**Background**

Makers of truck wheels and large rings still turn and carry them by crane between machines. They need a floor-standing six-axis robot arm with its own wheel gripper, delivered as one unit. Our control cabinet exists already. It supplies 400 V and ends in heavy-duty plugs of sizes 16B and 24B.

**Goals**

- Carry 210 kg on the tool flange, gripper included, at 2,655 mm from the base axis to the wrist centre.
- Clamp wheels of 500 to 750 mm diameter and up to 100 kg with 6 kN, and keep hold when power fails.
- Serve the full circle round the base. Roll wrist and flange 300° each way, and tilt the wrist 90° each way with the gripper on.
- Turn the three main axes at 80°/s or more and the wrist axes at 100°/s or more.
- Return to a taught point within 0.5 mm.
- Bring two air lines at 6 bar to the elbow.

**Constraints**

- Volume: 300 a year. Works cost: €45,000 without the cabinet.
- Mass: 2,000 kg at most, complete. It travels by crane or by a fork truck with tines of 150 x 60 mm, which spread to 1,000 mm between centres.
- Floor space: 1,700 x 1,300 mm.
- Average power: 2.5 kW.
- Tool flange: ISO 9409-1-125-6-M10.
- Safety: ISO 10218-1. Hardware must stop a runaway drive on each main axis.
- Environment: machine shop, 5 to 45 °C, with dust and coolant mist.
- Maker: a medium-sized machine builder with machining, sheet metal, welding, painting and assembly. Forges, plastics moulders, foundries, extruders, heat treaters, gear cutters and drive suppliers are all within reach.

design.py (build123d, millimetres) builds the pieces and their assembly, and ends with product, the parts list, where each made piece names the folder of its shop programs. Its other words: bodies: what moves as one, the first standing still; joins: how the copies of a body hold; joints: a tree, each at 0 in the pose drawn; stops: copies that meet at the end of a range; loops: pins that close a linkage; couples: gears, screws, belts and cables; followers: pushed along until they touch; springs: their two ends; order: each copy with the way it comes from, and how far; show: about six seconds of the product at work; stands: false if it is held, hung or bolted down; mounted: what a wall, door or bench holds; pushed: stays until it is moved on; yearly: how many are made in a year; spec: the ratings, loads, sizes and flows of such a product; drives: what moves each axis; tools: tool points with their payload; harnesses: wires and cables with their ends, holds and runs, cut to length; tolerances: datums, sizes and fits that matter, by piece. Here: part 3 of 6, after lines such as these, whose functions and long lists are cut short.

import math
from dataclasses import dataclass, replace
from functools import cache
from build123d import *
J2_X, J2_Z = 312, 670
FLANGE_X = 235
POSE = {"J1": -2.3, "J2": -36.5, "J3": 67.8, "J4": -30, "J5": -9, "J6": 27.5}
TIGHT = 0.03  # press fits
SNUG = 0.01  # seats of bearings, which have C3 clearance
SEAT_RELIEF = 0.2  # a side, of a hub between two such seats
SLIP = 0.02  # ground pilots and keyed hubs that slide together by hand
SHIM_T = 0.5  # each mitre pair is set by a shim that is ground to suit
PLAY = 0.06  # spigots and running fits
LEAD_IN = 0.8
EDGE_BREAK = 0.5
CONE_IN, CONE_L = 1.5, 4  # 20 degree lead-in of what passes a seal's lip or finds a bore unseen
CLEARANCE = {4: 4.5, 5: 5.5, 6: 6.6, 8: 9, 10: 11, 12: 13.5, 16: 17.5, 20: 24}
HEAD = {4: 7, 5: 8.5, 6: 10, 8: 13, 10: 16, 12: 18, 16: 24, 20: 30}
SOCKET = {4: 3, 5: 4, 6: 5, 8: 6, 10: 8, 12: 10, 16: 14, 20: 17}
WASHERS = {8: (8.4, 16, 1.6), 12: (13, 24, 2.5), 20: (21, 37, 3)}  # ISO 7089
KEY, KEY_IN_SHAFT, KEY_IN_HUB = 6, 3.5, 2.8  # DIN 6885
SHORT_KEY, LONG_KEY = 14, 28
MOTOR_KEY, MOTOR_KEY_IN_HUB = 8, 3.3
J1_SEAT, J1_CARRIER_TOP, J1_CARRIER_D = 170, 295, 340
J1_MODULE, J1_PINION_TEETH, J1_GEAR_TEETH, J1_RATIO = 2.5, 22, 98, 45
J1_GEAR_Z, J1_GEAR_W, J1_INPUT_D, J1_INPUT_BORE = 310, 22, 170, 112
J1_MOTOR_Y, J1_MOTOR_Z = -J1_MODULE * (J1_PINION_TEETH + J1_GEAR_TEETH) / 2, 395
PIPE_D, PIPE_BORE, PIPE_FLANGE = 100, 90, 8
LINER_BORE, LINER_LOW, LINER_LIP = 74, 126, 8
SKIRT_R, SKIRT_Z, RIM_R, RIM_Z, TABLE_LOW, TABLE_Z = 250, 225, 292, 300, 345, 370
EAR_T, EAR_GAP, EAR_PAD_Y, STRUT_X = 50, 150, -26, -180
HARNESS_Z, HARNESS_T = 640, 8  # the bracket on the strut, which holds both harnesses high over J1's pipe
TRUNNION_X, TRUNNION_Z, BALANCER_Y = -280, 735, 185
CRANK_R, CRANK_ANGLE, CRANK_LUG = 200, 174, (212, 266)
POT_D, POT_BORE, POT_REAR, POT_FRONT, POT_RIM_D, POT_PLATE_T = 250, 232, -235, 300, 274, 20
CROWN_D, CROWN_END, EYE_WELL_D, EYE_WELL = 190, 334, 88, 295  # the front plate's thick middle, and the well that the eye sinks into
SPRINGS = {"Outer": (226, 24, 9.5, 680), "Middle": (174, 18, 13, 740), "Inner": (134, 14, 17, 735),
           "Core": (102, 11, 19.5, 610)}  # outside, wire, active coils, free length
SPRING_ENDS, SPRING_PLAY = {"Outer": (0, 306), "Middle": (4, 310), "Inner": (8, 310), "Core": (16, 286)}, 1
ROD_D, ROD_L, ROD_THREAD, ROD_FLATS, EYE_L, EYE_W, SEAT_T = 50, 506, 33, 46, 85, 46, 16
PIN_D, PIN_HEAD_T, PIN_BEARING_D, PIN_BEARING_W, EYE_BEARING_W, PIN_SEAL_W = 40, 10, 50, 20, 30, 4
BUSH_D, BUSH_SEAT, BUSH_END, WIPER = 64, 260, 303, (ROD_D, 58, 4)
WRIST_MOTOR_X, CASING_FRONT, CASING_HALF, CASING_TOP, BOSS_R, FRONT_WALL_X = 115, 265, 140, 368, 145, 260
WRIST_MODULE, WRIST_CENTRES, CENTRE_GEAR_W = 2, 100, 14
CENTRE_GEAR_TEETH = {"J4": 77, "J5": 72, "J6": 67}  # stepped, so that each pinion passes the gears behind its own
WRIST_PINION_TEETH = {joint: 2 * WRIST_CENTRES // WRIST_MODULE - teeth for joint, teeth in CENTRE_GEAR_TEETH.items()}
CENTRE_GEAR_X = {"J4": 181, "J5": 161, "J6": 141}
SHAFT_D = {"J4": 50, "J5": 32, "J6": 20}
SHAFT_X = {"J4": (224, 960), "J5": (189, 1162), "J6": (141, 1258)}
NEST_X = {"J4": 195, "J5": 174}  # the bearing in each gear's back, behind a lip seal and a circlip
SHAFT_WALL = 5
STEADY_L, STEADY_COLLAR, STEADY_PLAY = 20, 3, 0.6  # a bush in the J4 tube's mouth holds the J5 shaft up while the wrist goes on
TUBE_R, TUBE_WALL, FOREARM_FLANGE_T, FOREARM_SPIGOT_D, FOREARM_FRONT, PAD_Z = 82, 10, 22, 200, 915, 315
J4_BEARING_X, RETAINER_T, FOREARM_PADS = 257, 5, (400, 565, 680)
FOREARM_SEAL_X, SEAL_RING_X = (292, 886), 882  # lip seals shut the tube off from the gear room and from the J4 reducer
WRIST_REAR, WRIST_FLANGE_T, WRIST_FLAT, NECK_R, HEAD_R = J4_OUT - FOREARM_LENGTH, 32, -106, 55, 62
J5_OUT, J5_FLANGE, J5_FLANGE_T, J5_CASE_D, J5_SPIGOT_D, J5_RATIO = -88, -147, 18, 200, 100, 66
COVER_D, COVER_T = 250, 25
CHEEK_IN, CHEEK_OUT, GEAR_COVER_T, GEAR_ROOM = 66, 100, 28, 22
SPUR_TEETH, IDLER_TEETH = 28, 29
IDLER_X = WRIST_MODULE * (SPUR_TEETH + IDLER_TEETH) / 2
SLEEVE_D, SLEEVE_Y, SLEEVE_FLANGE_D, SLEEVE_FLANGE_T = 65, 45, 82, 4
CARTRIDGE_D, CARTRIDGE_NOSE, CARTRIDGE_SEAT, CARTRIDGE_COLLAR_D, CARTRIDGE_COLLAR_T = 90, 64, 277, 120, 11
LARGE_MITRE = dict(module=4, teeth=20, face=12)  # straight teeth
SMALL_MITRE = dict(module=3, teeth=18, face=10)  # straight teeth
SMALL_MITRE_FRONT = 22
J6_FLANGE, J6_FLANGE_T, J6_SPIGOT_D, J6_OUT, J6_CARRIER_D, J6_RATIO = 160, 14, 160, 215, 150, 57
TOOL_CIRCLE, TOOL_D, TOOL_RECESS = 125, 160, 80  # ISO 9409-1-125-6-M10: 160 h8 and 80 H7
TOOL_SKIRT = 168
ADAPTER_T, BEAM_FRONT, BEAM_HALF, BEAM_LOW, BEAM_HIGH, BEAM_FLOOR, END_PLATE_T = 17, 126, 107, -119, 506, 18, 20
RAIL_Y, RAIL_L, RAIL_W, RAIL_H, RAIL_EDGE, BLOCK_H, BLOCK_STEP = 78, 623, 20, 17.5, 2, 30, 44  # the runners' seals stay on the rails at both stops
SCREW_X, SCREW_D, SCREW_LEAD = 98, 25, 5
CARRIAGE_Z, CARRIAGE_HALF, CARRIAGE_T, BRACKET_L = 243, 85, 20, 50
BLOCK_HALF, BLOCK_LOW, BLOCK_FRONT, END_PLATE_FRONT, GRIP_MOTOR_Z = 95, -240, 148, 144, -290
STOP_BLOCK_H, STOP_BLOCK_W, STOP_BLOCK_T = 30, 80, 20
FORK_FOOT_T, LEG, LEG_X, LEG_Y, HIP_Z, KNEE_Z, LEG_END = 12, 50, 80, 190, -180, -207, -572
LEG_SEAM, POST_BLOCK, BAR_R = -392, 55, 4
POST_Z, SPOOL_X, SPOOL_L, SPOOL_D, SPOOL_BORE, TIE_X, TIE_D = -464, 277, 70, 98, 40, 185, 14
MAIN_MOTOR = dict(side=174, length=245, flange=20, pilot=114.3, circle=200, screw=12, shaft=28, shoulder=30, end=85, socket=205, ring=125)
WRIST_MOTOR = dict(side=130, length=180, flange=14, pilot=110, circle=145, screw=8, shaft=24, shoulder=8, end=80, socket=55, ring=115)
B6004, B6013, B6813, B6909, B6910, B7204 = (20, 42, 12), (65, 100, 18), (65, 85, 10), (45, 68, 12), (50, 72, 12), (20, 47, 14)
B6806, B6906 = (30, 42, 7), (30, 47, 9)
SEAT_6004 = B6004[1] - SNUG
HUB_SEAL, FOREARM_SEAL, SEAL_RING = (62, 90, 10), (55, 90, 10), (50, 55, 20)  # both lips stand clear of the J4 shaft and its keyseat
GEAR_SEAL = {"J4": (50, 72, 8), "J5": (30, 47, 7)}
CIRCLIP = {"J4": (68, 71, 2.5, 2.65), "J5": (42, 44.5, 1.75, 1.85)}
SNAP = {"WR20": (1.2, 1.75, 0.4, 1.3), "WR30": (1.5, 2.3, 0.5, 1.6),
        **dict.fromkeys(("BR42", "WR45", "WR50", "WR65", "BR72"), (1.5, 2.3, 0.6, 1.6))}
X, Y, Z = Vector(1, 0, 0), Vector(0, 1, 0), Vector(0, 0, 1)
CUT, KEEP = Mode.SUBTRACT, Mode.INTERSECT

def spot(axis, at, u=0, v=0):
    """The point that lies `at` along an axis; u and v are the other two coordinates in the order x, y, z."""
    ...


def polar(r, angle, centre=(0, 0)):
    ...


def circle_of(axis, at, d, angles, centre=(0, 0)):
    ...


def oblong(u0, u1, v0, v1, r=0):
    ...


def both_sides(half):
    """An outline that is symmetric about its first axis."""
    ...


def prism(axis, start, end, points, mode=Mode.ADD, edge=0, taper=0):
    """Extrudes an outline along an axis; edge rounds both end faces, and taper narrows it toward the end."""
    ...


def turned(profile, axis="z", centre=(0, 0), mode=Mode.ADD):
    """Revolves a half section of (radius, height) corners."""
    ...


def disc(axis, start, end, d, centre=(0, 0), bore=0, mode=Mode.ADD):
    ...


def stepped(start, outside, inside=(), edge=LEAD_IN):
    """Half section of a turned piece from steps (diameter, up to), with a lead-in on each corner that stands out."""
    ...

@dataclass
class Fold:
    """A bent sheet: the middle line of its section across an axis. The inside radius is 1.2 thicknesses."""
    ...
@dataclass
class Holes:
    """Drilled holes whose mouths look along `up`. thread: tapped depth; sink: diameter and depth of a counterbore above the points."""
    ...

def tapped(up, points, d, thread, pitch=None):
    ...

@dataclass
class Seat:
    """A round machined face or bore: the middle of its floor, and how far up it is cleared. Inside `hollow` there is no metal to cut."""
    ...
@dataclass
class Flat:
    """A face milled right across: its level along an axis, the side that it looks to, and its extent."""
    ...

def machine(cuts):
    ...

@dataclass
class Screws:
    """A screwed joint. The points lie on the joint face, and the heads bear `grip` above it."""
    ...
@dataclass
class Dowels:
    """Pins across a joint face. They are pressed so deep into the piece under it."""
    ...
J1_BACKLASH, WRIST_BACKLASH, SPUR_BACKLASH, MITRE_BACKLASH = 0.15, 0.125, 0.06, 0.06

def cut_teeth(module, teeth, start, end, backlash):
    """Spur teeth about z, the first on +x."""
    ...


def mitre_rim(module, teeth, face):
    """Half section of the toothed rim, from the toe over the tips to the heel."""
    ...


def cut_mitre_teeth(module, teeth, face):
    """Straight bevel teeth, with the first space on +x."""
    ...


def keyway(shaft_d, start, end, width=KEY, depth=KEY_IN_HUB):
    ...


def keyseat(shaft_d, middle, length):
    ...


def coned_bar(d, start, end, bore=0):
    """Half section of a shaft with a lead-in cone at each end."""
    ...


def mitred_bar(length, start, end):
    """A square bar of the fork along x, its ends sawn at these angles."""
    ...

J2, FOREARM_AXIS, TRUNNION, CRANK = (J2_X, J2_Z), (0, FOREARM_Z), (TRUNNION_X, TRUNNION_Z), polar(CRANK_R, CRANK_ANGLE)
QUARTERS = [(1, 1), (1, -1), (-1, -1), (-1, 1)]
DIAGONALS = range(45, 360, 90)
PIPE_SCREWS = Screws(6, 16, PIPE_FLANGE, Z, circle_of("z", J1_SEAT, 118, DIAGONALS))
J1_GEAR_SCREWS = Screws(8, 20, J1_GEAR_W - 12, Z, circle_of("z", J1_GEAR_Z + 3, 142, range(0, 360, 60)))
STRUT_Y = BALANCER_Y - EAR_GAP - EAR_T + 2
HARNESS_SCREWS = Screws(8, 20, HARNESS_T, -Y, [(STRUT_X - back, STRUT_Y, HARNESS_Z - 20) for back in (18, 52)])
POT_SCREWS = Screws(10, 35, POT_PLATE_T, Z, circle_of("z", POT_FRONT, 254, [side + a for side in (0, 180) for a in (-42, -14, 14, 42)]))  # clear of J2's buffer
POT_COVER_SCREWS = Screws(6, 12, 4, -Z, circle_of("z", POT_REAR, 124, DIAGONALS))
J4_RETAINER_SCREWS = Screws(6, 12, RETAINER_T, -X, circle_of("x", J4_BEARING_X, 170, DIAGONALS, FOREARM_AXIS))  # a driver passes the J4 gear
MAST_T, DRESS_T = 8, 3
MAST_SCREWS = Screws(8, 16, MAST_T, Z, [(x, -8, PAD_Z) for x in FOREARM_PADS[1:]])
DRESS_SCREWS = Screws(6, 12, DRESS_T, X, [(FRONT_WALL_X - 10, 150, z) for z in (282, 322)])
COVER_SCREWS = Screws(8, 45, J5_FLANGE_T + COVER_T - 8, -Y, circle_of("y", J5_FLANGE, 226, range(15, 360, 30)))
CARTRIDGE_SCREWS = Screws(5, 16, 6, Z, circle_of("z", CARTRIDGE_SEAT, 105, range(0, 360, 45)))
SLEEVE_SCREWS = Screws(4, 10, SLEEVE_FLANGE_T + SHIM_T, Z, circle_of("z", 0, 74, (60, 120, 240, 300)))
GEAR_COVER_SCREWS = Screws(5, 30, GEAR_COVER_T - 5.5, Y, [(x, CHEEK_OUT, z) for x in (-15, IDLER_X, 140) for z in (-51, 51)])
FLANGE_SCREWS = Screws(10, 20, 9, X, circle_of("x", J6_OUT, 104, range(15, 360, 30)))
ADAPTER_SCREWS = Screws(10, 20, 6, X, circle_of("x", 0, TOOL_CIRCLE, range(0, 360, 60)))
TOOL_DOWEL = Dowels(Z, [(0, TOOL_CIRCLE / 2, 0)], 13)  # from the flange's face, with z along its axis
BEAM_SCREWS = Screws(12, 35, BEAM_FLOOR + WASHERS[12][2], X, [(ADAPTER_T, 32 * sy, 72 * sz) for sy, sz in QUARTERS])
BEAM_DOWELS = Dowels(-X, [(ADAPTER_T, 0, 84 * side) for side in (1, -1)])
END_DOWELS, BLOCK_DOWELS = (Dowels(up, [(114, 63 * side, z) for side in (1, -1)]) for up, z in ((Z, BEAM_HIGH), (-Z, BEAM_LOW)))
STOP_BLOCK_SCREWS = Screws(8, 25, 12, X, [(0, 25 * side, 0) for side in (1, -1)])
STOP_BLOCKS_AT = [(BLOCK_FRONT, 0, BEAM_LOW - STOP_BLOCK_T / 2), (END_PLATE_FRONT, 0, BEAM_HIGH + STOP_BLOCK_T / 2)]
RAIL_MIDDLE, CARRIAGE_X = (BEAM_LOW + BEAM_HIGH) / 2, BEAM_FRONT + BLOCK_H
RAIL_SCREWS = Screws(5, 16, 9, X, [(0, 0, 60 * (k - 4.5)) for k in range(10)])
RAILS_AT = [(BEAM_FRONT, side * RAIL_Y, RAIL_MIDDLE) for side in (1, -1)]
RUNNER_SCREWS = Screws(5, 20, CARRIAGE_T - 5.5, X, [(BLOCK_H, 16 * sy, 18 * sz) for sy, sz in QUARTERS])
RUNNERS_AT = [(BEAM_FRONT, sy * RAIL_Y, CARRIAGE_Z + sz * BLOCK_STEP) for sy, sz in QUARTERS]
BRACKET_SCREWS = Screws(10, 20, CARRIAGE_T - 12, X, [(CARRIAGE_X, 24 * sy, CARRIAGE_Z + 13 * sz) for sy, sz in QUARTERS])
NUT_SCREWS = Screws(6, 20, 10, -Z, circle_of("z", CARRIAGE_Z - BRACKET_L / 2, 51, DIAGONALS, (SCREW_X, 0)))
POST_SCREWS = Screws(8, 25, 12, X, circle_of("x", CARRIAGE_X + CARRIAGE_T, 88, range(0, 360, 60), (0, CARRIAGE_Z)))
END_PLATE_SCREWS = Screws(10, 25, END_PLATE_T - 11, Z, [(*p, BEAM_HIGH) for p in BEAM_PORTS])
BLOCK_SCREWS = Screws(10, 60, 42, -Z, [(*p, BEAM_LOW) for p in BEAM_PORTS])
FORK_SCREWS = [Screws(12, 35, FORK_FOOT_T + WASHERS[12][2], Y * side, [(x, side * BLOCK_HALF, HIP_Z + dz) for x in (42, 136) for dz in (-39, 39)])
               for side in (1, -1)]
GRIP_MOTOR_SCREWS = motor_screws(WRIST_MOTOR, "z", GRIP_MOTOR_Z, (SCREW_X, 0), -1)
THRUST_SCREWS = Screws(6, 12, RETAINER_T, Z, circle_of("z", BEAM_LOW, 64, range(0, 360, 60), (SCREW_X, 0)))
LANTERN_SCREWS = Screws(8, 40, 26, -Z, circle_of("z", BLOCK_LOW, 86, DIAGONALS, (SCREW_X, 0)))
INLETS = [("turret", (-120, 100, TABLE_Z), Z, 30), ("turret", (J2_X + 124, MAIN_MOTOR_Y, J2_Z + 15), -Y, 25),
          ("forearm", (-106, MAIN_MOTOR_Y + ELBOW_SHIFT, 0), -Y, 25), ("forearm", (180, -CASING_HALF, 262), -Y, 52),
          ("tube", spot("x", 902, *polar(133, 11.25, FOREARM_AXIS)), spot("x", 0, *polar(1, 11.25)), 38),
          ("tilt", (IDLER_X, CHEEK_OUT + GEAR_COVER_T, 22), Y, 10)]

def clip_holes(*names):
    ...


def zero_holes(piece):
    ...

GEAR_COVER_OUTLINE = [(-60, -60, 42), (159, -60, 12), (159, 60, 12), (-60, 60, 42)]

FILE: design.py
def make_balancer_cover():
    with BuildPart() as cover:
        disc("z", POT_REAR - POT_COVER_SCREWS.grip, POT_REAR, 144)
        machine([POT_COVER_SCREWS.clear()])
    return cover.part

def make_j4_retainer():
    with BuildPart() as ring:
        disc("x", J4_BEARING_X - RETAINER_T, J4_BEARING_X, 188, FOREARM_AXIS, bore=B6013[1] - 8)
        machine([J4_RETAINER_SCREWS.clear()])
    return ring.part


def make_thrust_retainer():
    with BuildPart() as ring:
        disc("z", BEAM_LOW, BEAM_LOW + RETAINER_T, 82, (SCREW_X, 0), bore=B7204[1] - 7)
        machine([THRUST_SCREWS.clear()])
    return ring.part


MAST_FOLD = Fold("x", [(-34, PAD_Z + MAST_T / 2), (40, PAD_Z + MAST_T / 2), (40, 600)], MAST_T)
MAST_HOLES = clip_holes("mast", "first turn", "second turn")


def make_cable_mast():
    with BuildPart() as mast:
        prism("x", 200, 700, MAST_FOLD.section())
        prism("y", -50, 50, [(520, PAD_Z), (698, PAD_Z), (698, 356), (631, 356), (274, 590, 4), (262, 570, 4), (345, 500), (495, 350), (520, 346)],
              KEEP)
        prism("y", 30, 50, [(521, 356, 4), (587, 356, 3), (396, 481, 2)], CUT)
        machine([MAST_SCREWS.clear(), *MAST_HOLES])
    return mast.part


def make_dress_bracket():
    with BuildPart() as bracket:
        prism("x", FRONT_WALL_X - 10, FRONT_WALL_X - 10 + DRESS_T, [(140, 270, 4), (152, 248, 4), (212, 248, 4), (212, 338, 4), (122, 338, 4)])
        machine([DRESS_SCREWS.clear()])
    return bracket.part


# ======== J1 gearing and centre pipe

PIPE = stepped(J1_SEAT, [(134, J1_SEAT + PIPE_FLANGE), (PIPE_D, TABLE_Z + 4)], [(PIPE_BORE, TABLE_Z + 4)], edge=1.5)
PIPE_HOLES = [PIPE_SCREWS.clear()]


def make_centre_pipe():
    with BuildPart() as pipe:
        turned(PIPE)
        machine(PIPE_HOLES)
    return pipe.part


LINER_TOP = TABLE_Z + 4 + LINER_LIP
PIPE_LINER = [(LINER_BORE / 2, LINER_LOW, 5), (PIPE_BORE / 2 - 1.5, LINER_LOW), (PIPE_BORE / 2 - 1.5, TABLE_Z - 40), (PIPE_BORE / 2 + 0.05, TABLE_Z - 36),
              (PIPE_BORE / 2 + 0.05, TABLE_Z + 4), (PIPE_D / 2 - 1, TABLE_Z + 4), (PIPE_D / 2 - 1, LINER_TOP, 2), (LINER_BORE / 2, LINER_TOP, LINER_LIP)]


def make_pipe_liner():  # keeps the harnesses off the steel and the cast bore under it
    with BuildPart() as liner:
        turned(PIPE_LINER)
    return liner.part


HARNESS_BRACKET_HOLES = clip_holes("axis right", "axis left", "strut")


def make_harness_bracket():
    with BuildPart() as bracket:
        prism("y", STRUT_Y - HARNESS_T, STRUT_Y, oblong(STRUT_X - 66, 45, HARNESS_Z - 34, HARNESS_Z + 12, 6))
        machine([HARNESS_SCREWS.clear(), *HARNESS_BRACKET_HOLES])
    return bracket.part


def tip_d(module, teeth):
    return module * (teeth + 2)


J1_GEAR = stepped(J1_GEAR_Z, [(tip_d(J1_MODULE, J1_GEAR_TEETH), J1_GEAR_Z + J1_GEAR_W)],
                  [(J1_INPUT_D, J1_GEAR_Z + 3), (J1_INPUT_BORE, J1_GEAR_Z + J1_GEAR_W)])
J1_GEAR_TOOTHING = (J1_MODULE, J1_GEAR_TEETH, J1_GEAR_Z, J1_GEAR_Z + J1_GEAR_W, J1_BACKLASH)
J1_GEAR_HOLES = [J1_GEAR_SCREWS.clear(sink=9)]


def make_j1_centre_gear():
    with BuildPart() as gear:
        turned(J1_GEAR)
        machine(J1_GEAR_HOLES)
        cut_teeth(*J1_GEAR_TOOTHING)
    return gear.part


def pinion_sizes(joint):
    """Motor, half section and teeth of a motor's pinion, along the shaft from the motor's flange."""
    if joint == "J1":
        motor, hub, module, teeth, start, width = MAIN_MOTOR, 46, J1_MODULE, J1_PINION_TEETH, J1_MOTOR_Z - J1_GEAR_Z - J1_GEAR_W - 2, J1_GEAR_W + 4
    else:
        motor, hub, module, teeth = WRIST_MOTOR, 40, WRIST_MODULE, WRIST_PINION_TEETH[joint]
        start, width = CENTRE_GEAR_X[joint] - WRIST_MOTOR_X - 2, CENTRE_GEAR_W + 4
    end, backlash = motor["end"] + 2, J1_BACKLASH if joint == "J1" else WRIST_BACKLASH
    steps = [(hub, start), (tip_d(module, teeth), start + width)] + [(hub, end)] * (end > start + width)
    return motor, stepped(motor["shoulder"], steps, [(motor["shaft"], end)]), (module, teeth, start, start + width, backlash)


def pinion(joint):
    motor, section, toothing = pinion_sizes(joint)
    with BuildPart() as gear:
        turned(section)
        keyway(motor["shaft"], 0, 100, MOTOR_KEY, MOTOR_KEY_IN_HUB)
        cut_teeth(*toothing)
    return gear.part


def make_j1_pinion():
    return pinion("J1")


def make_j4_pinion():
    return pinion("J4")


def make_j5_pinion():
    return pinion("J5")


def make_j6_pinion():
    return pinion("J6")


# ======== Balancer

SPRING_PILOT = {name: outside - 2 * wire - SPRING_PLAY for name, (outside, wire, coils, free) in SPRINGS.items()}
PLATE_LIP = POT_FRONT - 6
POT_PLATE = stepped(BUSH_SEAT, [(SPRING_PILOT["Core"], SPRING_ENDS["Core"][1]), (SPRING_PILOT["Inner"] - 2, PLATE_LIP), (POT_BORE + 1 - 4 * PLAY, POT_FRONT),
                                (POT_RIM_D, POT_FRONT + POT_PLATE_T), (CROWN_D, CROWN_END)], [(BUSH_D, EYE_WELL), (EYE_WELL_D, CROWN_END)])
POT_PLATE_CUTS = [replace(POT_SCREWS.clear(), up=-Z, points=POT_SCREWS.points),
                  *[Seat(-Z, Z * SPRING_ENDS[name][1], SPRINGS[name][0] + SPRING_PLAY, SPRING_ENDS[name][1] - PLATE_LIP,
                         island=SPRING_PILOT["Inner"]) for name in ("Outer", "Middle")]]


def make_balancer_plate():
    with BuildPart() as plate:
        turned(POT_PLATE)
        machine(POT_PLATE_CUTS)
    return plate.part


BUSH_BORE = ROD_D + 0.17  # pressing in closes it by 0.08, and leaves 0.09 of play
GUIDE_BUSH = stepped(200, [(BUSH_D - 2, BUSH_SEAT), (BUSH_D + 3 * TIGHT, EYE_WELL), (78, BUSH_END)],
                     [(BUSH_BORE, BUSH_END - WIPER[2]), (WIPER[1], BUSH_END)])
BUSH_HOLES = [Holes(up, [up * (BUSH_D / 2 - 1) + Z * z], 10, 12) for up, z in ((X, 218), (-X, 218), (Y, 234), (-Y, 234))]  # pockets, packed with grease


def make_guide_bush():
    with BuildPart() as bush:
        turned(GUIDE_BUSH)
        machine(BUSH_HOLES)
    return bush.part


SEAT_HUB, ROD_NUT_T = 20, 28.7
ROD_HOLES = [tapped(Z, [(0, 0, ROD_L)], ROD_THREAD, 52), tapped(-Z, [(0, 0, SEAT_HUB)], ROD_THREAD, 44)]
ROD_CUTS = [Flat("x", side, side * ROD_FLATS / 2, (-ROD_D, ROD_D, 80, 110)) for side in (1, -1)]  # spanner flats


def make_balancer_rod():
    with BuildPart() as rod:
        turned(coned_bar(ROD_D, SEAT_HUB, ROD_L))
        machine(ROD_CUTS + ROD_HOLES)
    return rod.part


STUD_L, STUD_IN = 86, 38
STUD = stepped(0, [(ROD_THREAD, STUD_L)], edge=1.5)


def make_rod_stud():
    with BuildPart() as stud:
        turned(STUD)
    return stud.part


SEAT_LEVELS = [rear for rear, front in SPRING_ENDS.values()] + [SEAT_HUB]
SPRING_SEAT = stepped(-SEAT_T, [(200, 5 - SEAT_T), *zip([224, *SPRING_PILOT.values()], SEAT_LEVELS)], [(76, 2), (ROD_THREAD + 1, SEAT_HUB)])


def make_spring_seat():
    with BuildPart() as seat:
        turned(SPRING_SEAT)
    return seat.part


EYE_OUTLINE = [(-27, -EYE_L), (27, -EYE_L), (42, -20, 60), (42, 42, 41), (-42, 42, 41), (-42, -20, 60)]
EYE_SEAL_Y = {1: EYE_BEARING_W / 2, -1: EYE_W / 2 - PIN_SEAL_W}
EYE_CUTS = [Seat(Y, Y * (-EYE_W / 2 - 1), PIN_D + 3, EYE_W + 1),  # the bearing stops on a shoulder, centred on the rod
            Seat(Y, Y * (-EYE_BEARING_W / 2), PIN_BEARING_D - 2 * SNUG, (EYE_W + EYE_BEARING_W) / 2, hollow=PIN_D + 3, fit=True),
            Seat(-Y, -Y * EYE_SEAL_Y[-1], PIN_BEARING_D - 2 * SNUG, PIN_SEAL_W, hollow=PIN_D + 3, fit=True)]
EYE_LOCK = Vector(ROD_THREAD / 2, 0, 22 - EYE_L)  # where a set screw bears on the stud
EYE_HOLES = [tapped(X, [EYE_LOCK + X * 16.5], 8, 18), tapped(-Z, [(0, 0, -EYE_L)], ROD_THREAD, 42)]


def make_rod_eye():
    with BuildPart() as eye:
        prism("y", -EYE_W / 2, EYE_W / 2, EYE_OUTLINE)
        machine(EYE_CUTS + EYE_HOLES)
    return eye.part


# Both kinds of pin are greased from a nipple in the head: a trunnion pin right through, the crank pin by a cross hole on its unloaded side.
PIN_L, CRANK_PIN_L, CRANK_PIN_EYE = EAR_GAP + EAR_T - 123, CRANK_LUG[1] - BALANCER_Y + EYE_W / 2 + 2, CRANK_LUG[1] - BALANCER_Y
PIN, CRANK_PIN = (stepped(-length, [(PIN_D - SLIP, 0), (78, PIN_HEAD_T)]) for length in (PIN_L, CRANK_PIN_L))


def pin_holes(grease_way):
    return [Holes(Z, circle_of("z", PIN_HEAD_T, 62, DIAGONALS), CLEARANCE[8], PIN_HEAD_T + 1),
            replace(tapped(Z, [(0, 0, PIN_HEAD_T)], 10, 8, 1), depth=PIN_HEAD_T + grease_way)]


PIN_HOLES, CRANK_PIN_HOLES = pin_holes(PIN_L + 0.5), pin_holes(CRANK_PIN_EYE - 4)
CRANK_PIN_JIG = [Holes(-X, [Vector(-PIN_D / 2, 0, 7 - CRANK_PIN_EYE)], 3, PIN_D / 2)]


def make_balancer_pin():
    with BuildPart() as pin:
        turned(PIN)
        machine(PIN_HOLES)
    return pin.part


def make_crank_pin():
    with BuildPart() as pin:
        turned(CRANK_PIN)
        machine(CRANK_PIN_HOLES + CRANK_PIN_JIG)
    return pin.part


CRANK_AT = (Pos(J2_X, 0, J2_Z) * Rot(0, POSE["J2"], 0) * Pos(spot("y", BALANCER_Y, *CRANK))).position
BALANCER_LINE = CRANK_AT - spot("y", BALANCER_Y, *TRUNNION)
ROD_END = BALANCER_LINE.length - EYE_L - ROD_L
SPRING_FITTED = {name: front - ROD_END - rear for name, (rear, front) in SPRING_ENDS.items()}


def coil_spring(name):  # each is wound to the other hand than its neighbours, so that the coils can't catch in each other
    outside, wire, coils, free = SPRINGS[name]
    with BuildPart() as spring:
        disc("z", 0, SPRING_FITTED[name], outside, bore=outside - 2 * wire)
    return spring.part


def make_outer_spring():
    return coil_spring("Outer")


def make_middle_spring():
    return coil_spring("Middle")


def make_inner_spring():
    return coil_spring("Inner")


def make_core_spring():
    return coil_spring("Core")


# ======== Wrist drive

def centre_gear_sizes(joint):
    """Half section and teeth of a centre gear. Its hub runs in a seal and a bearing in the next gear's back."""
    x, bore = CENTRE_GEAR_X[joint], SHAFT_D[joint] - TIGHT
    rim = (tip_d(WRIST_MODULE, CENTRE_GEAR_TEETH[joint]), x + CENTRE_GEAR_W)
    land = {name: (seal[0], NEST_X[name]) for name, seal in GEAR_SEAL.items()}
    mouth = {name: (seal[1], CENTRE_GEAR_X[name] + seal[2]) for name, seal in GEAR_SEAL.items()}
    nose = FOREARM_SEAL_X[0] + CONE_L
    outside, inside = {
        "J4": ([rim, (84, 215), (73, J4_BEARING_X), (B6013[0], 280), (HUB_SEAL[0], nose)],
               [mouth["J4"], (B6909[1] - SNUG, NEST_X["J4"] + B6909[2]), (61, NEST_X["J4"] + B6909[2] + 2), (bore, nose)]),
        "J5": ([rim, land["J4"], (B6909[0], 222)], [mouth["J5"], (SEAT_6004, NEST_X["J5"] + B6004[2]), (bore, 222)]),
        "J6": ([rim, land["J5"]], [(bore, NEST_X["J5"])])}[joint]
    section = stepped(x, outside, inside)
    if joint == "J4":  # its nose opens the lip of the forearm's rear seal
        tip = section.index((HUB_SEAL[0] / 2, nose - LEAD_IN))
        section[tip:tip + 2] = coned_bar(HUB_SEAL[0], x, nose)[3:5]
    return section, (WRIST_MODULE, CENTRE_GEAR_TEETH[joint], x, x + CENTRE_GEAR_W, WRIST_BACKLASH)


def circlip_groove(joint):
    """From, to and diameter."""
    bore, groove, t, width = CIRCLIP[joint]
    return NEST_X[joint] - width, NEST_X[joint], groove


def centre_gear(joint, *rings):  # pressed on with sealant in its keyway
    section, toothing = centre_gear_sizes(joint)
    with BuildPart() as gear:
        turned(section)
        if joint in CIRCLIP:
            disc("z", *circlip_groove(joint), mode=CUT)
        cut_snap_grooves(*rings)
        keyway(SHAFT_D[joint], 100, 300)
        cut_teeth(*toothing)
    return gear.part


def make_j4_centre_gear():
    return centre_gear("J4", "WR65")


def make_j5_centre_gear():
    return centre_gear("J5", "WR45")


def make_j6_centre_gear():
    return centre_gear("J6")


def shaft_keys(joint):
    """Length and middle of a drive shaft's rear key, and of its front one."""
    (start, end), rear = SHAFT_X[joint], SHORT_KEY if joint == "J6" else LONG_KEY
    return (rear, start + rear / 2 + CONE_L + 1), (LONG_KEY, end - LONG_KEY / 2 - CONE_L - 3)


def drive_shaft(joint, *rings):
    d = SHAFT_D[joint]
    with BuildPart() as shaft:
        turned(coned_bar(d, *SHAFT_X[joint], bore=0 if joint == "J6" else d - 2 * SHAFT_WALL))
        for length, middle in shaft_keys(joint):
            keyseat(d, middle, length)
        cut_snap_grooves(*rings)
    return shaft.part


def make_j4_shaft():
    return drive_shaft("J4")


def make_j5_shaft():
    return drive_shaft("J5")


def make_j6_shaft():
    return drive_shaft("J6", "WR20")


STEADY_X, STEADY_R = SHAFT_X["J4"][1] - STEADY_L, (SHAFT_D["J5"] + STEADY_PLAY) / 2
STEADY_END = SHAFT_X["J4"][1] + STEADY_COLLAR
STEADY_BUSH = [*stepped(STEADY_X, [(SHAFT_D["J4"] - 2 * SHAFT_WALL - 2 * PLAY, SHAFT_X["J4"][1]), (44, STEADY_END)], [(2 * STEADY_R, STEADY_END)])[:-2],
               (STEADY_R, STEADY_X + CONE_L), (STEADY_R + 2.4, STEADY_X)]


def make_steady_bush():
    with BuildPart() as bush:
        turned(STEADY_BUSH)
    return bush.part


# From the front bearing of each mitre pinion to its rear one. They stand twice the teeth's overhang apart or more, and the front one takes the thrust.
J5_SPAN, J6_SPAN = (CARTRIDGE_NOSE + B6910[2], 160), (SLEEVE_Y + B6906[2], 101)
MITRE_BEARINGS, J6_BEARINGS = J5_SPAN[1] + B6910[2], J6_SPAN[1] + B6806[2]
# Snap rings keep both mitre pinions and their bearings on their shoulders, and each of the three drives in its rear bearing:
# the seat, 1 in a bore or -1 on a shaft, the bearing's face, the ring's side
SNAP_RINGS = {"BR72": (B6910[1], 1, CARTRIDGE_NOSE, -1), "WR50": (B6910[0], -1, MITRE_BEARINGS, 1),
              "BR42": (B6806[1], 1, J6_SPAN[1], -1), "WR30": (B6806[0], -1, J6_BEARINGS, 1), "WR20": (B6004[0], -1, NEST_X["J5"] + B6004[2], 1),
              "WR45": (B6909[0], -1, NEST_X["J4"] + B6909[2], 1), "WR65": (B6013[0], -1, J4_BEARING_X + B6013[2], 1)}


def snap_groove(ring):
    """From, to and diameter."""
    (seat, outward, face, side), (*_, deep, wide) = SNAP_RINGS[ring], SNAP[ring]
    return *sorted((face, face + side * wide)), seat + 2 * outward * deep


def cut_snap_grooves(*rings):
    for ring in rings:
        (seat, outward, *_), (start, end, d) = SNAP_RINGS[ring], snap_groove(ring)
        turned(oblong(*sorted((d / 2, seat / 2 - outward)), start, end), mode=CUT)


CARTRIDGE_END = CARTRIDGE_SEAT + SHIM_T + CARTRIDGE_COLLAR_T
CARTRIDGE = stepped(CARTRIDGE_NOSE - 5, [(CARTRIDGE_D - 4, 236), (CARTRIDGE_D - SLIP, CARTRIDGE_SEAT + SHIM_T), (CARTRIDGE_COLLAR_D, CARTRIDGE_END)],
                    [(B6910[1] - SNUG, J5_SPAN[0]), (66, J5_SPAN[1]), (B6910[1] - SNUG, MITRE_BEARINGS + 1), (B6910[1] + 2, CARTRIDGE_END)])
CARTRIDGE_HOLES = [CARTRIDGE_SCREWS.clear(sink=5.5)]


def make_pinion_cartridge():
    with BuildPart() as cartridge:
        turned(CARTRIDGE)
        cut_snap_grooves("BR72")
        machine(CARTRIDGE_HOLES)
    return cartridge.part


def make_cartridge_shim():
    with BuildPart() as shim:
        disc("z", CARTRIDGE_SEAT, CARTRIDGE_SEAT + SHIM_T, CARTRIDGE_COLLAR_D, bore=CARTRIDGE_D + 1)
        machine([CARTRIDGE_SCREWS.through(SHIM_T)])
    return shim.part


def mitre_section(sizes, dish, hub, bore):
    """Half section of a mitre gear: the dished front, the rim, then the hub's and the bore's corners."""
    rim = mitre_rim(**sizes)
    return [(round(rim[0][0] - (dish - rim[0][1]) * 0.6, 2), dish), *rim, (rim[-1][0], math.ceil(rim[-1][1] + 2)),
            (hub[0][0], math.ceil(rim[-1][1] + 2)), *hub, *bore]


def mitre_bore(d, front, back):
    r = (d - TIGHT) / 2
    return [(r + 0.5, back), (r, back - 0.5), (r, front)]


def funnel_bore(d, front, back):
    r = (d + PLAY) / 2
    return [(r + 2.5, back), (r, back - CONE_L), (r, front)]


def mitre_hub(shoulder, seat, start, span, end):
    r, waist = (seat + SNUG) / 2, seat / 2 - SEAT_RELIEF
    return [(shoulder / 2, start), (r, start), (r, span[0]), (waist, span[0] + 1), (waist, span[1] - 1), (r, span[1]), (r, end - 1.5), (r - 1, end)]


# Both pinions stand on shoulders in bearings of their own, J6's inside J5's. The long shafts slide into them on keys, and bring only torque.
# Cone and funnel catch a shaft that is 4 mm off. J6's key is in before J5's shaft meets its bore, so each is turned to its keyway alone.
J5_PINION_END, J6_PINION_END, SNAP_ROOM, SNAP_ROOM_R = MITRE_BEARINGS + 6, J6_BEARINGS + 5, J6_BEARINGS + 1.9, 17.5
REAR_SEAT_R, FRONT_SEAT_R, BETWEEN_SEATS_R = (B6806[1] - SNUG) / 2, (B6906[1] - SNUG) / 2, 21.5
J5_MITRE = mitre_section(LARGE_MITRE, 35, mitre_hub(56, B6910[0], CARTRIDGE_NOSE, J5_SPAN, J5_PINION_END),
                         [*funnel_bore(SHAFT_D["J5"], SNAP_ROOM, J5_PINION_END), (SNAP_ROOM_R, SNAP_ROOM), (SNAP_ROOM_R, J6_BEARINGS),
                          (REAR_SEAT_R, J6_BEARINGS), (REAR_SEAT_R, J6_SPAN[1] - 5), (BETWEEN_SEATS_R, J6_SPAN[1] - 7),
                          (BETWEEN_SEATS_R, J6_SPAN[0] + EDGE_BREAK), (BETWEEN_SEATS_R + EDGE_BREAK, J6_SPAN[0]),
                          (FRONT_SEAT_R, J6_SPAN[0]), (FRONT_SEAT_R, 36), (B6906[1] / 2 + 1, 35)])
J6_MITRE_PINION = mitre_section(SMALL_MITRE, SMALL_MITRE_FRONT, mitre_hub(35, B6906[0], SLEEVE_Y, J6_SPAN, J6_PINION_END),
                                funnel_bore(SHAFT_D["J6"], SMALL_MITRE_FRONT, J6_PINION_END))
J5_WHEEL_BACK = -J5_OUT - 4
J5_WHEEL = mitre_section(LARGE_MITRE, 35, [(19, J5_WHEEL_BACK - 1), (18, J5_WHEEL_BACK)], mitre_bore(SHAFT_D["J6"], 35, J5_WHEEL_BACK))
J6_MITRE = mitre_section(SMALL_MITRE, SMALL_MITRE_FRONT, [(16, SLEEVE_Y - 1), (15, SLEEVE_Y)], mitre_bore(SHAFT_D["J6"], SMALL_MITRE_FRONT, SLEEVE_Y))


def mitre_gear(section, sizes, shaft_d, *rings):
    with BuildPart() as gear:
        turned(section)
        cut_snap_grooves(*rings)
        keyway(shaft_d, 0, J5_PINION_END + 1)
        cut_mitre_teeth(**sizes)
    return gear.part


def make_j5_mitre_pinion():
    return mitre_gear(J5_MITRE, LARGE_MITRE, SHAFT_D["J5"], "WR50", "BR42")


def make_j5_mitre_wheel():
    return mitre_gear(J5_WHEEL, LARGE_MITRE, SHAFT_D["J6"])


def make_j6_mitre_pinion():
    return mitre_gear(J6_MITRE_PINION, SMALL_MITRE, SHAFT_D["J6"], "WR30")


def make_j6_mitre_gear():
    return mitre_gear(J6_MITRE, SMALL_MITRE, SHAFT_D["J6"])


def sleeve_sizes(face):
    """Half section and holes of a cross shaft's sleeve. It slides into its bore, and its flange is screwed to this face over a shim."""
    top = face + SLEEVE_SCREWS.grip
    outside = [(SLEEVE_D - SLIP, face + SHIM_T), (SLEEVE_FLANGE_D, top)] + [(B6813[0], CHEEK_OUT)] * (top < CHEEK_OUT)
    inside = [(SEAT_6004, SLEEVE_Y + B6004[2]), (36, CHEEK_OUT - B6004[2]), (SEAT_6004, max(top, CHEEK_OUT))]
    return stepped(SLEEVE_Y, outside, inside, edge=0.5), [SLEEVE_SCREWS.moved(0, 0, face).clear()]


(SLEEVE, SLEEVE_HOLES), (WRIST_SLEEVE, WRIST_SLEEVE_HOLES) = sleeve_sizes(CHEEK_OUT), sleeve_sizes(HEAD_R)


def make_bearing_sleeve():
    with BuildPart() as sleeve:
        turned(SLEEVE)
        machine(SLEEVE_HOLES)
    return sleeve.part


def make_wrist_sleeve():
    with BuildPart() as sleeve:
        turned(WRIST_SLEEVE)
        machine(WRIST_SLEEVE_HOLES)
    return sleeve.part


def make_sleeve_shim():
    with BuildPart() as shim:
        disc("z", 0, SHIM_T, SLEEVE_FLANGE_D, bore=SLEEVE_D + 1)
        machine([SLEEVE_SCREWS.through(SHIM_T)])
    return shim.part


SPUR_Y = (CHEEK_OUT + 6, CHEEK_OUT + 20)
CROSS_KEYS = (SMALL_MITRE_FRONT + 11, SPUR_Y[1] - 10)
CROSS_SHAFT = stepped(SMALL_MITRE_FRONT, [(SHAFT_D["J6"], SPUR_Y[1])])


def make_cross_shaft():
    with BuildPart() as shaft:
        turned(CROSS_SHAFT)
        for middle in CROSS_KEYS:
            keyseat(SHAFT_D["J6"], middle, SHORT_KEY)
    return shaft.part


SPUR = stepped(CHEEK_OUT, [(31, SPUR_Y[0]), (tip_d(WRIST_MODULE, SPUR_TEETH), SPUR_Y[1])], [(SHAFT_D["J6"] - TIGHT, SPUR_Y[1])])
SPUR_TOOTHING = (WRIST_MODULE, SPUR_TEETH, *SPUR_Y, SPUR_BACKLASH)


def make_spur_gear():
    with BuildPart() as gear:
        turned(SPUR)
        keyway(SHAFT_D["J6"], CHEEK_OUT, SPUR_Y[1])
        cut_teeth(*SPUR_TOOTHING)
    return gear.part


IDLER_END, IDLER_BORE = CHEEK_OUT + GEAR_ROOM - 0.2, 19
IDLER = stepped(CHEEK_OUT + 0.2, [(26, SPUR_Y[0]), (tip_d(WRIST_MODULE, IDLER_TEETH), SPUR_Y[1]), (26, IDLER_END)],
                [(13, CHEEK_OUT + 3), (IDLER_BORE - SNUG, IDLER_END)])
IDLER_TOOTHING = (WRIST_MODULE, IDLER_TEETH, *SPUR_Y, SPUR_BACKLASH)


def make_idler_gear():
    with BuildPart() as gear:
        turned(IDLER)
        cut_teeth(*IDLER_TOOTHING)
    return gear.part


# ======== Wrist covers and tool flange

WRIST_COVER = stepped(0, [(COVER_D, COVER_T)], [(J5_CASE_D, 9), (176, 14), (0, COVER_T)], edge=1)
WRIST_COVER = WRIST_COVER[:2] + [(COVER_D / 2, COVER_T, 3), (0, COVER_T)] + WRIST_COVER[5:]
COVER_SINK = 8 + WASHERS[8][2]
WRIST_COVER_HOLES = [Holes(Z, [spot("z", COVER_T - COVER_SINK, p.X, p.Z) for p in COVER_SCREWS.points], CLEARANCE[8], COVER_T - 8,
                           sink=(17, COVER_SINK)),
                     replace(tapped(Z, [(0, 0, COVER_T - 3)], 8, 11), sink=(22, 3))]


def make_wrist_cover():
    with BuildPart() as cover:
        turned(WRIST_COVER)
        machine(WRIST_COVER_HOLES)
    return cover.part


GEAR_COVER_CUTS = [*[Seat(-Y, spot("y", CHEEK_OUT + GEAR_ROOM, k * IDLER_X, 0), d, GEAR_ROOM) for k, d in enumerate((88, 72, 68))],
                   Seat(-Y, spot("y", CHEEK_OUT + 10, 2 * IDLER_X, 0), SLEEVE_FLANGE_D + 1, 10), GEAR_COVER_SCREWS.clear(sink=5.5)]
GEAR_COVER_HOLES = [tapped(up, [p], 10, 9, 1) for link, p, up, depth in INLETS if link == "tilt"]


def make_gear_cover():  # bedded on flange sealant
    with BuildPart() as cover:
        prism("y", CHEEK_OUT, CHEEK_OUT + GEAR_COVER_T, GEAR_COVER_OUTLINE)
        machine(GEAR_COVER_CUTS + GEAR_COVER_HOLES)
    return cover.part


FLANGE_T = FLANGE_X - J6_OUT
TOOL_FLANGE = stepped(-2, [(TOOL_SKIRT, FLANGE_T - 9), (TOOL_D, FLANGE_T)], [(J6_CARRIER_D, 0), (40, FLANGE_T - 8), (TOOL_RECESS, FLANGE_T)])
TOOL_FLANGE_HOLES = [Holes(Z, [spot("z", FLANGE_SCREWS.grip, p.Y, p.Z) for p in FLANGE_SCREWS.points], CLEARANCE[10], 10,
                           sink=(18, FLANGE_T - FLANGE_SCREWS.grip)),
                     tapped(Z, circle_of("z", FLANGE_T, TOOL_CIRCLE, range(0, 360, 60)), 10, FLANGE_T + 3),
                     replace(TOOL_DOWEL, points=[(0, TOOL_CIRCLE / 2, FLANGE_T)]).under()]


def make_tool_flange():
    with BuildPart() as flange:
        turned(TOOL_FLANGE)
        machine(TOOL_FLANGE_HOLES + zero_holes("Tool flange"))
    return flange.part


# ======== Gripper

ADAPTER = stepped(-6, [(TOOL_RECESS - PLAY, 0), (196, ADAPTER_T)], [(40, ADAPTER_T)])
ADAPTER_HOLES = [Holes(Z, circle_of("z", ADAPTER_SCREWS.grip, TOOL_CIRCLE, range(0, 360, 60)), CLEARANCE[10], 7,
                       sink=(18, ADAPTER_T - ADAPTER_SCREWS.grip)),
                 tapped(Z, [(y, z, x) for x, y, z in BEAM_SCREWS.points], 12, ADAPTER_T + 4),
                 *Dowels(-Z, [(y, z, x) for x, y, z in BEAM_DOWELS.points]).slotted(), *TOOL_DOWEL.slotted(spigot=Vector())]


def make_gripper_adapter():
    with BuildPart() as adapter:
        turned(ADAPTER)
        machine(ADAPTER_HOLES)
    return adapter.part

BEAM_SECTION = both_sides([(ADAPTER_T, BEAM_HALF - 2), (ADAPTER_T + 2, BEAM_HALF), (BEAM_FRONT - 2, BEAM_HALF), (BEAM_FRONT + RAIL_EDGE, BEAM_HALF - 4),
                           (BEAM_FRONT + RAIL_EDGE, 52), (ADAPTER_T + BEAM_FLOOR + 4, 52), (ADAPTER_T + BEAM_FLOOR, 48)])
BEAM_HOLLOWS = [oblong(*x, *sorted((61 * side, 98 * side))) for x in ((27, 50), (73, 89)) for side in (1, -1)]
# The left rail lies against a milled edge; the right one has room to be set parallel to it.
BEAM_CUTS = [Flat("x", 1, BEAM_FRONT, (RAIL_Y - RAIL_W / 2, BEAM_HALF + 2, BEAM_LOW - 22, BEAM_HIGH + 22)),
             Flat("x", 1, BEAM_FRONT, (-BEAM_HALF - 2, RAIL_W / 2 + 1 - RAIL_Y, BEAM_LOW - 22, BEAM_HIGH + 22)),
             *[RAIL_SCREWS.moved(*at).tapped() for at in RAILS_AT]]
BEAM_HOLES = [BEAM_SCREWS.through(BEAM_FLOOR), BEAM_DOWELS.under(), END_PLATE_SCREWS.tapped(), END_DOWELS.under(), BLOCK_SCREWS.tapped(),
              BLOCK_DOWELS.under(), *clip_holes("beam high", "beam middle", "gripper")]


def make_beam():
    with BuildPart() as beam:
        prism("z", BEAM_LOW, BEAM_HIGH, BEAM_SECTION)
        for hollow in BEAM_HOLLOWS:
            prism("z", BEAM_LOW, BEAM_HIGH, hollow, CUT)
        machine(BEAM_CUTS + BEAM_HOLES)
    return beam.part


BEAM_TOP, CAP_T = BEAM_HIGH + END_PLATE_T, 16
CAP_SCREWS = Screws(6, 20, CAP_T - 7, Z, [(SCREW_X + 20 * sx, 36 * sy, BEAM_TOP) for sx, sy in QUARTERS])
END_PLATE_OUTLINE = oblong(ADAPTER_T, END_PLATE_FRONT, -BEAM_HALF, BEAM_HALF, 3)
END_PLATE_CUTS = [Seat(Z, Vector(SCREW_X, 0, BEAM_HIGH - 1), SEAT_6004, END_PLATE_T + 1, fit=True), END_PLATE_SCREWS.clear(sink=11),
                  CAP_SCREWS.tapped(), *END_DOWELS.slotted()]
END_PLATE_HOLES = [STOP_BLOCK_SCREWS.moved(*STOP_BLOCKS_AT[1]).tapped()]


def make_end_plate():
    with BuildPart() as plate:
        prism("z", BEAM_HIGH, BEAM_TOP, END_PLATE_OUTLINE)
        machine(END_PLATE_CUTS + END_PLATE_HOLES)
    return plate.part


STOP_BLOCK_OUTLINE = oblong(-STOP_BLOCK_W / 2, STOP_BLOCK_W / 2, -STOP_BLOCK_T / 2, STOP_BLOCK_T / 2, 2)
STOP_BLOCK_CUTS = [STOP_BLOCK_SCREWS.clear(sink=STOP_BLOCK_H - STOP_BLOCK_SCREWS.grip)]


def make_stop_block():
    with BuildPart() as block:
        prism("x", 0, STOP_BLOCK_H, STOP_BLOCK_OUTLINE)
        machine(STOP_BLOCK_CUTS)
    return block.part


CAP_OUTLINE = oblong(SCREW_X - 36, SCREW_X + 36, -56, 56, 16)
CAP_CUTS = [Seat(-Z, Vector(SCREW_X, 0, BEAM_TOP + 4), 36, 4), Seat(Z, Vector(SCREW_X, 0, BEAM_TOP + CAP_T - 3), 44, 3), CAP_SCREWS.clear(sink=7)]


def make_bearing_cap():
    with BuildPart() as cap:
        prism("z", BEAM_TOP, BEAM_TOP + CAP_T, CAP_OUTLINE)
        machine(CAP_CUTS)
    return cap.part


THRUST_Z = BEAM_LOW - 2 * B7204[2]
BLOCK_OUTLINE = oblong(30, BLOCK_FRONT, -BLOCK_HALF, BLOCK_HALF, 3)
BLOCK_CUTS = [Seat(Z, Vector(SCREW_X, 0, THRUST_Z - 7), 41, BEAM_LOW - THRUST_Z + 7),
              Seat(Z, Vector(SCREW_X, 0, THRUST_Z), B7204[1], BEAM_LOW - THRUST_Z, hollow=41, fit=True), THRUST_SCREWS.tapped(),
              Seat(-Z, Vector(SCREW_X, 0, THRUST_Z - 6), 62, THRUST_Z - 6 - BLOCK_LOW),
              Seat(-Z, Vector(SCREW_X, 0, BLOCK_LOW + 4), 70, 4, hollow=62, fit=True),
              LANTERN_SCREWS.tapped(), BLOCK_SCREWS.clear(sink=BEAM_LOW - BLOCK_LOW - BLOCK_SCREWS.grip), *BLOCK_DOWELS.slotted()]
BLOCK_HOLES = [*[screws.tapped() for screws in FORK_SCREWS], STOP_BLOCK_SCREWS.moved(*STOP_BLOCKS_AT[0]).tapped(),
               Holes(X, [Vector(BLOCK_FRONT, 19, z) for z in (-225, -189)], 10, 35)]  # for the key of the coupling's clamp screws


def make_bearing_block():
    with BuildPart() as block:
        prism("z", BLOCK_LOW, BEAM_LOW, BLOCK_OUTLINE)
        machine(BLOCK_CUTS + BLOCK_HOLES)
    return block.part


LANTERN = stepped(GRIP_MOTOR_Z, [(160, GRIP_MOTOR_Z + 13), (112, BLOCK_LOW), (70 - PLAY, BLOCK_LOW + 3)],
                  [(WRIST_MOTOR["pilot"], GRIP_MOTOR_Z + 7), (62, BLOCK_LOW + 3)])
LANTERN_GROOVE = (GRIP_MOTOR_Z + 5, GRIP_MOTOR_Z + 7.5, 158)  # from, to and diameter
LANTERN_HOLES = [LANTERN_SCREWS.moved(-SCREW_X, 0, 0).clear(sink=18), GRIP_MOTOR_SCREWS.moved(-SCREW_X, 0, 0).tapped(16)]


def make_motor_lantern():
    with BuildPart() as lantern:
        turned(LANTERN)
        disc("z", *LANTERN_GROOVE[:2], 170, bore=LANTERN_GROOVE[2], mode=CUT)
        machine(LANTERN_HOLES)
    return lantern.part


CARRIAGE_OUTLINE = oblong(-101, 101, CARRIAGE_Z - CARRIAGE_HALF, CARRIAGE_Z + CARRIAGE_HALF, 3)
CARRIAGE_CUTS = [*[RUNNER_SCREWS.moved(*at).clear(sink=5.5) for at in RUNNERS_AT], BRACKET_SCREWS.clear(sink=12), POST_SCREWS.tapped(CARRIAGE_T + 3)]


def make_carriage_plate():
    with BuildPart() as plate:
        prism("x", CARRIAGE_X, CARRIAGE_X + CARRIAGE_T, CARRIAGE_OUTLINE)
        machine(CARRIAGE_CUTS)
    return plate.part


BRACKET_Z = (CARRIAGE_Z - BRACKET_L / 2, CARRIAGE_Z + BRACKET_L / 2)
BRACKET_OUTLINE = [(66, -36, 16), (CARRIAGE_X, -36), (CARRIAGE_X, 36), (66, 36, 16)]
BRACKET_CUTS = [Seat(-Z, Vector(SCREW_X, 0, BRACKET_Z[1] + 1), 40, BRACKET_L + 1, fit=True), NUT_SCREWS.tapped()]
BRACKET_HOLES = [BRACKET_SCREWS.tapped()]


def make_nut_bracket():
    with BuildPart() as bracket:
        prism("z", *BRACKET_Z, BRACKET_OUTLINE)
        machine(BRACKET_CUTS + BRACKET_HOLES)
    return bracket.part


SPOOL_END, WASHER_T, WASHER_D = SPOOL_X + SPOOL_L, 8, 62
POST_END = SPOOL_END - WASHER_T + 0.3  # the washer seats on the post, and leaves the spool end play
POST_STUB = (SPOOL_BORE - 0.1, POST_END)
SLIDING_POST = (stepped(CARRIAGE_X + CARRIAGE_T, [(108, CARRIAGE_X + CARRIAGE_T + POST_SCREWS.grip), (62, 238)], edge=1.5)[:6]  # flange and shank
                + stepped(240, [(68, SPOOL_X), POST_STUB], edge=1.5)[1:-1] + [(0, CARRIAGE_X + CARRIAGE_T)])  # collar and stub
POST_TAP = tapped(Z, [(0, 0, POST_END)], 10, 20)
SLIDING_POST_HOLES = [Holes(Z, circle_of("z", CARRIAGE_X + CARRIAGE_T + POST_SCREWS.grip, 88, range(0, 360, 60)), CLEARANCE[8], 13), POST_TAP]


def make_sliding_post():
    with BuildPart() as post:
        turned(SLIDING_POST)
        machine(SLIDING_POST_HOLES)
    return post.part


POST_FOOT, POST_D, COLLAR_X = LEG_X + POST_BLOCK / 2, 54, 238
FORK_POST = stepped(POST_FOOT, [(POST_D, COLLAR_X), (66, SPOOL_X), POST_STUB], edge=1.5)
FORK_POST_HOLES = [POST_TAP, Holes(X, [Vector(POST_D / 2, 0, TIE_X)], TIE_D, POST_D + 1), Holes(Y, [Vector(0, 33, COLLAR_X + 20)], 5, 10)]


def make_fork_post():
    with BuildPart() as post:
        turned(FORK_POST)
        machine(FORK_POST_HOLES)
    return post.part


SPOOL = [(SPOOL_BORE / 2, 0), (SPOOL_D / 2, 0, 4), (SPOOL_D / 2, 11, 4), (27, SPOOL_L / 2, 16), (SPOOL_D / 2, SPOOL_L - 11, 4),
         (SPOOL_D / 2, SPOOL_L, 4), (WASHER_D / 2 + 0.5, SPOOL_L), (WASHER_D / 2 + 0.5, SPOOL_L - WASHER_T), (SPOOL_BORE / 2, SPOOL_L - WASHER_T)]


def make_spool():
    with BuildPart() as spool:
        turned(SPOOL)
    return spool.part


SPOOL_WASHER = [(5.5, 0), (WASHER_D / 2, 0), (WASHER_D / 2, WASHER_T - 1), (WASHER_D / 2 - 1, WASHER_T), (11.2, WASHER_T), (5.5, WASHER_T - 5.7)]


def make_spool_washer():
    with BuildPart() as washer:
        turned(SPOOL_WASHER)
    return washer.part


FORK_FOOT_HOLES = [FORK_SCREWS[0].through(FORK_FOOT_T)]


def make_fork_foot():
    with BuildPart() as foot:
        prism("y", BLOCK_HALF, BLOCK_HALF + FORK_FOOT_T, oblong(26, 152, HIP_Z - 55, HIP_Z + 55, 6))
        machine(FORK_FOOT_HOLES)
    return foot.part


HIP_Y = BLOCK_HALF + FORK_FOOT_T
HIP_SLOPE, HIP_L = math.degrees(math.atan2(HIP_Z - KNEE_Z, LEG_Y - HIP_Y)), math.hypot(HIP_Z - KNEE_Z, LEG_Y - HIP_Y)
HIP_BAR, LEG_BAR = (HIP_L, HIP_SLOPE, HIP_SLOPE / 2 - 45), (KNEE_Z - LEG_SEAM, 45 - HIP_SLOPE / 2, 0)


def make_fork_hip():
    with BuildPart() as hip:
        mitred_bar(*HIP_BAR)
    return hip.part


def make_fork_leg():
    with BuildPart() as leg:
        mitred_bar(*LEG_BAR)
    return leg.part


def make_post_block():
    with BuildPart() as block:
        prism("z", LEG_END, LEG_SEAM, oblong(-POST_BLOCK / 2, POST_BLOCK / 2, -POST_BLOCK / 2, POST_BLOCK / 2, BAR_R))
    return block.part


GUSSET_T, HIP_GUSSET_T, HIP_GUSSET_Z, STRAP_T = 12, 8, -190, 5


def make_hip_gusset():
    face = LEG_X + LEG / 2
    with BuildPart() as gusset:
        prism("z", -HIP_GUSSET_T / 2, HIP_GUSSET_T / 2, [(face, HIP_Y), (146, HIP_Y), (146, HIP_Y + 5), (face + 4, 170), (face, 170)])
    return gusset.part


def make_hip_rib():
    root = (HIP_Y, HIP_Z + LEG / 2 / math.cos(math.radians(HIP_SLOPE)))
    toe, top = polar(85, -HIP_SLOPE, root), HIP_Z + 46
    with BuildPart() as rib:
        prism("x", -HIP_GUSSET_T / 2, HIP_GUSSET_T / 2, [root, toe, polar(4, 90 - HIP_SLOPE, toe), (HIP_Y + 5, top), (HIP_Y, top)])
    return rib.part


def make_post_gusset():
    with BuildPart() as gusset:
        prism("y", -GUSSET_T / 2, GUSSET_T / 2, [(POST_FOOT, POST_D / 2), (COLLAR_X - 6, POST_D / 2), (COLLAR_X - 6, POST_D / 2 + 6),
                                                 (POST_FOOT, 60)])
    return gusset.part


def make_fork_strap():
    """Ties the ends of both legs."""
    half = POST_BLOCK / 2
    with BuildPart() as strap:
        prism("z", LEG_END - STRAP_T, LEG_END, oblong(LEG_X - half, LEG_X + half, -LEG_Y - half, LEG_Y + half, BAR_R))
    return strap.part


TIE_HALF = LEG_Y + POST_D / 2 + 5


def make_tie_rod():
    with BuildPart() as rod:
        disc("y", -TIE_HALF, TIE_HALF, TIE_D)
    return rod.part


# ======== Bought units

def hexagon(af):
    return [polar(af / math.sqrt(3), 60 * k) for k in range(6)]


@cache
def make_cap_screw(size, length):
    with BuildPart() as screw:
        turned(stepped(-length, [(size, 0), (HEAD[size], size)], edge=0.5))
        prism("z", 0.45 * size, size, hexagon(SOCKET[size]), CUT)
    return screw.part


def make_countersunk_screw():
    with BuildPart() as screw:
        turned([(0, -25), (5, -25), (5, -6.2), (11.2, 0), (0, 0)])
        prism("z", -4, 0, hexagon(6), CUT)
    return screw.part


def make_set_screw(d, length):
    with BuildPart() as screw:
        turned(stepped(-length, [(d, 0)]))
        prism("z", -d / 2, 0, hexagon(d / 2), CUT)
    return screw.part


def make_seal_bolt():
    with BuildPart() as bolt:
        disc("z", -16, 0, 12)
        prism("z", 0, 7.5, hexagon(18))
    return bolt.part


def make_grease_nipple():
    with BuildPart() as nipple:
        turned([(0, -5.5), (5, -5.5), (5, 3), (2.4, 6), (3.25, 8.5), (2, 10.5), (0, 10.5)])
        prism("z", 0, 3, hexagon(11))
    return nipple.part


def make_eye_bolt():
    with BuildPart() as bolt:
        turned([(0, -30), (10, -30), (10, 0), (20, 0), (20, 5), (13, 14), (0, 14)])
        add(Solid.make_torus(28, 8, Plane(origin=(0, 0, 37), z_dir=X)))
    return bolt.part


def make_dowel(d, length, oversize=0):
    with BuildPart() as dowel:
        turned(stepped(0, [(d + oversize, length)], edge=1))
    return dowel.part


def make_idler_pin():
    with BuildPart() as pin:
        turned(stepped(0, [(12, 40)], edge=1))
    return pin.part


def make_ring(bore, outside, width):
    with BuildPart() as ring:
        turned(stepped(0, [(outside, width)], [(bore, width)], edge=0.3))
    return ring.part


def make_seal_ring():
    bore, outside, width = SEAL_RING
    with BuildPart() as ring:
        turned(coned_bar(outside, 0, width, bore - TIGHT))
    return ring.part


LOCK_NUT_D, LOCK_NUT_T = 38, 18


def make_lock_nut():
    """Three screws in its back, reached along the block's bore, draw its slit together and so clamp the thread's flanks."""
    screws = circle_of("z", LOCK_NUT_T, 29, range(0, 360, 120))
    with BuildPart() as nut:
        turned(stepped(0, [(33, 1), (LOCK_NUT_D, LOCK_NUT_T)], [(B7204[0], LOCK_NUT_T)], edge=0.3))
        disc("z", 10, 11, LOCK_NUT_D, bore=23, mode=CUT)
        for k, p in enumerate(screws):
            disc("z", 10, 11, 4, (p.X, p.Y))
            disc("z", LOCK_NUT_T - 4, LOCK_NUT_T, HEAD[4] + 0.6, (p.X, p.Y), bore=HEAD[4], mode=CUT)
            prism("z", LOCK_NUT_T - 2, LOCK_NUT_T, [(p.X + u, p.Y + v) for u, v in hexagon(SOCKET[4])], CUT)
            disc("z", 0, LOCK_NUT_T, 5, polar(LOCK_NUT_D / 2, 60 + 120 * k), mode=CUT)  # notch for the socket
    return nut.part


def make_nut(d, across_flats, height):
    with BuildPart() as nut:
        prism("z", 0, height, hexagon(across_flats))
        disc("z", 0, height, d, mode=CUT)
    return nut.part


def make_earth_stud():
    with BuildPart() as stud:
        turned(stepped(-22, [(6, 0)], edge=0.6))
    return stud.part


def make_key(length):
    with BuildPart() as key:
        prism("x", 0, KEY, oblong(-KEY / 2, KEY / 2, -length / 2, length / 2, KEY / 2))
    return key.part


def make_o_ring(bore):
    with BuildPart() as ring:
        Torus(bore / 2 + 1.5, 1.5)
    return ring.part


def make_lip_seal(bore, outside, width):
    r, o = bore / 2, outside / 2
    with BuildPart() as seal:
        turned([(r + 2, 0), (o - 0.6, 0), (o, 1), (o, width), (o - 2.5, width), (o - 2.5, 3), (r + 4, 3), (r + 4, width - 1), (r + 2, width - 1),
                (r, 0.7 * width), (r, 0.6 * width)])
    return seal.part


def make_thin_seal(bore, outside, width):
    r, o = bore / 2, outside / 2
    with BuildPart() as seal:
        turned([(r + 1.5, 0), (o - 0.4, 0), (o, 0.6), (o, width), (r + 1, width), (r, width - 0.5), (r, width - 1)])
    return seal.part
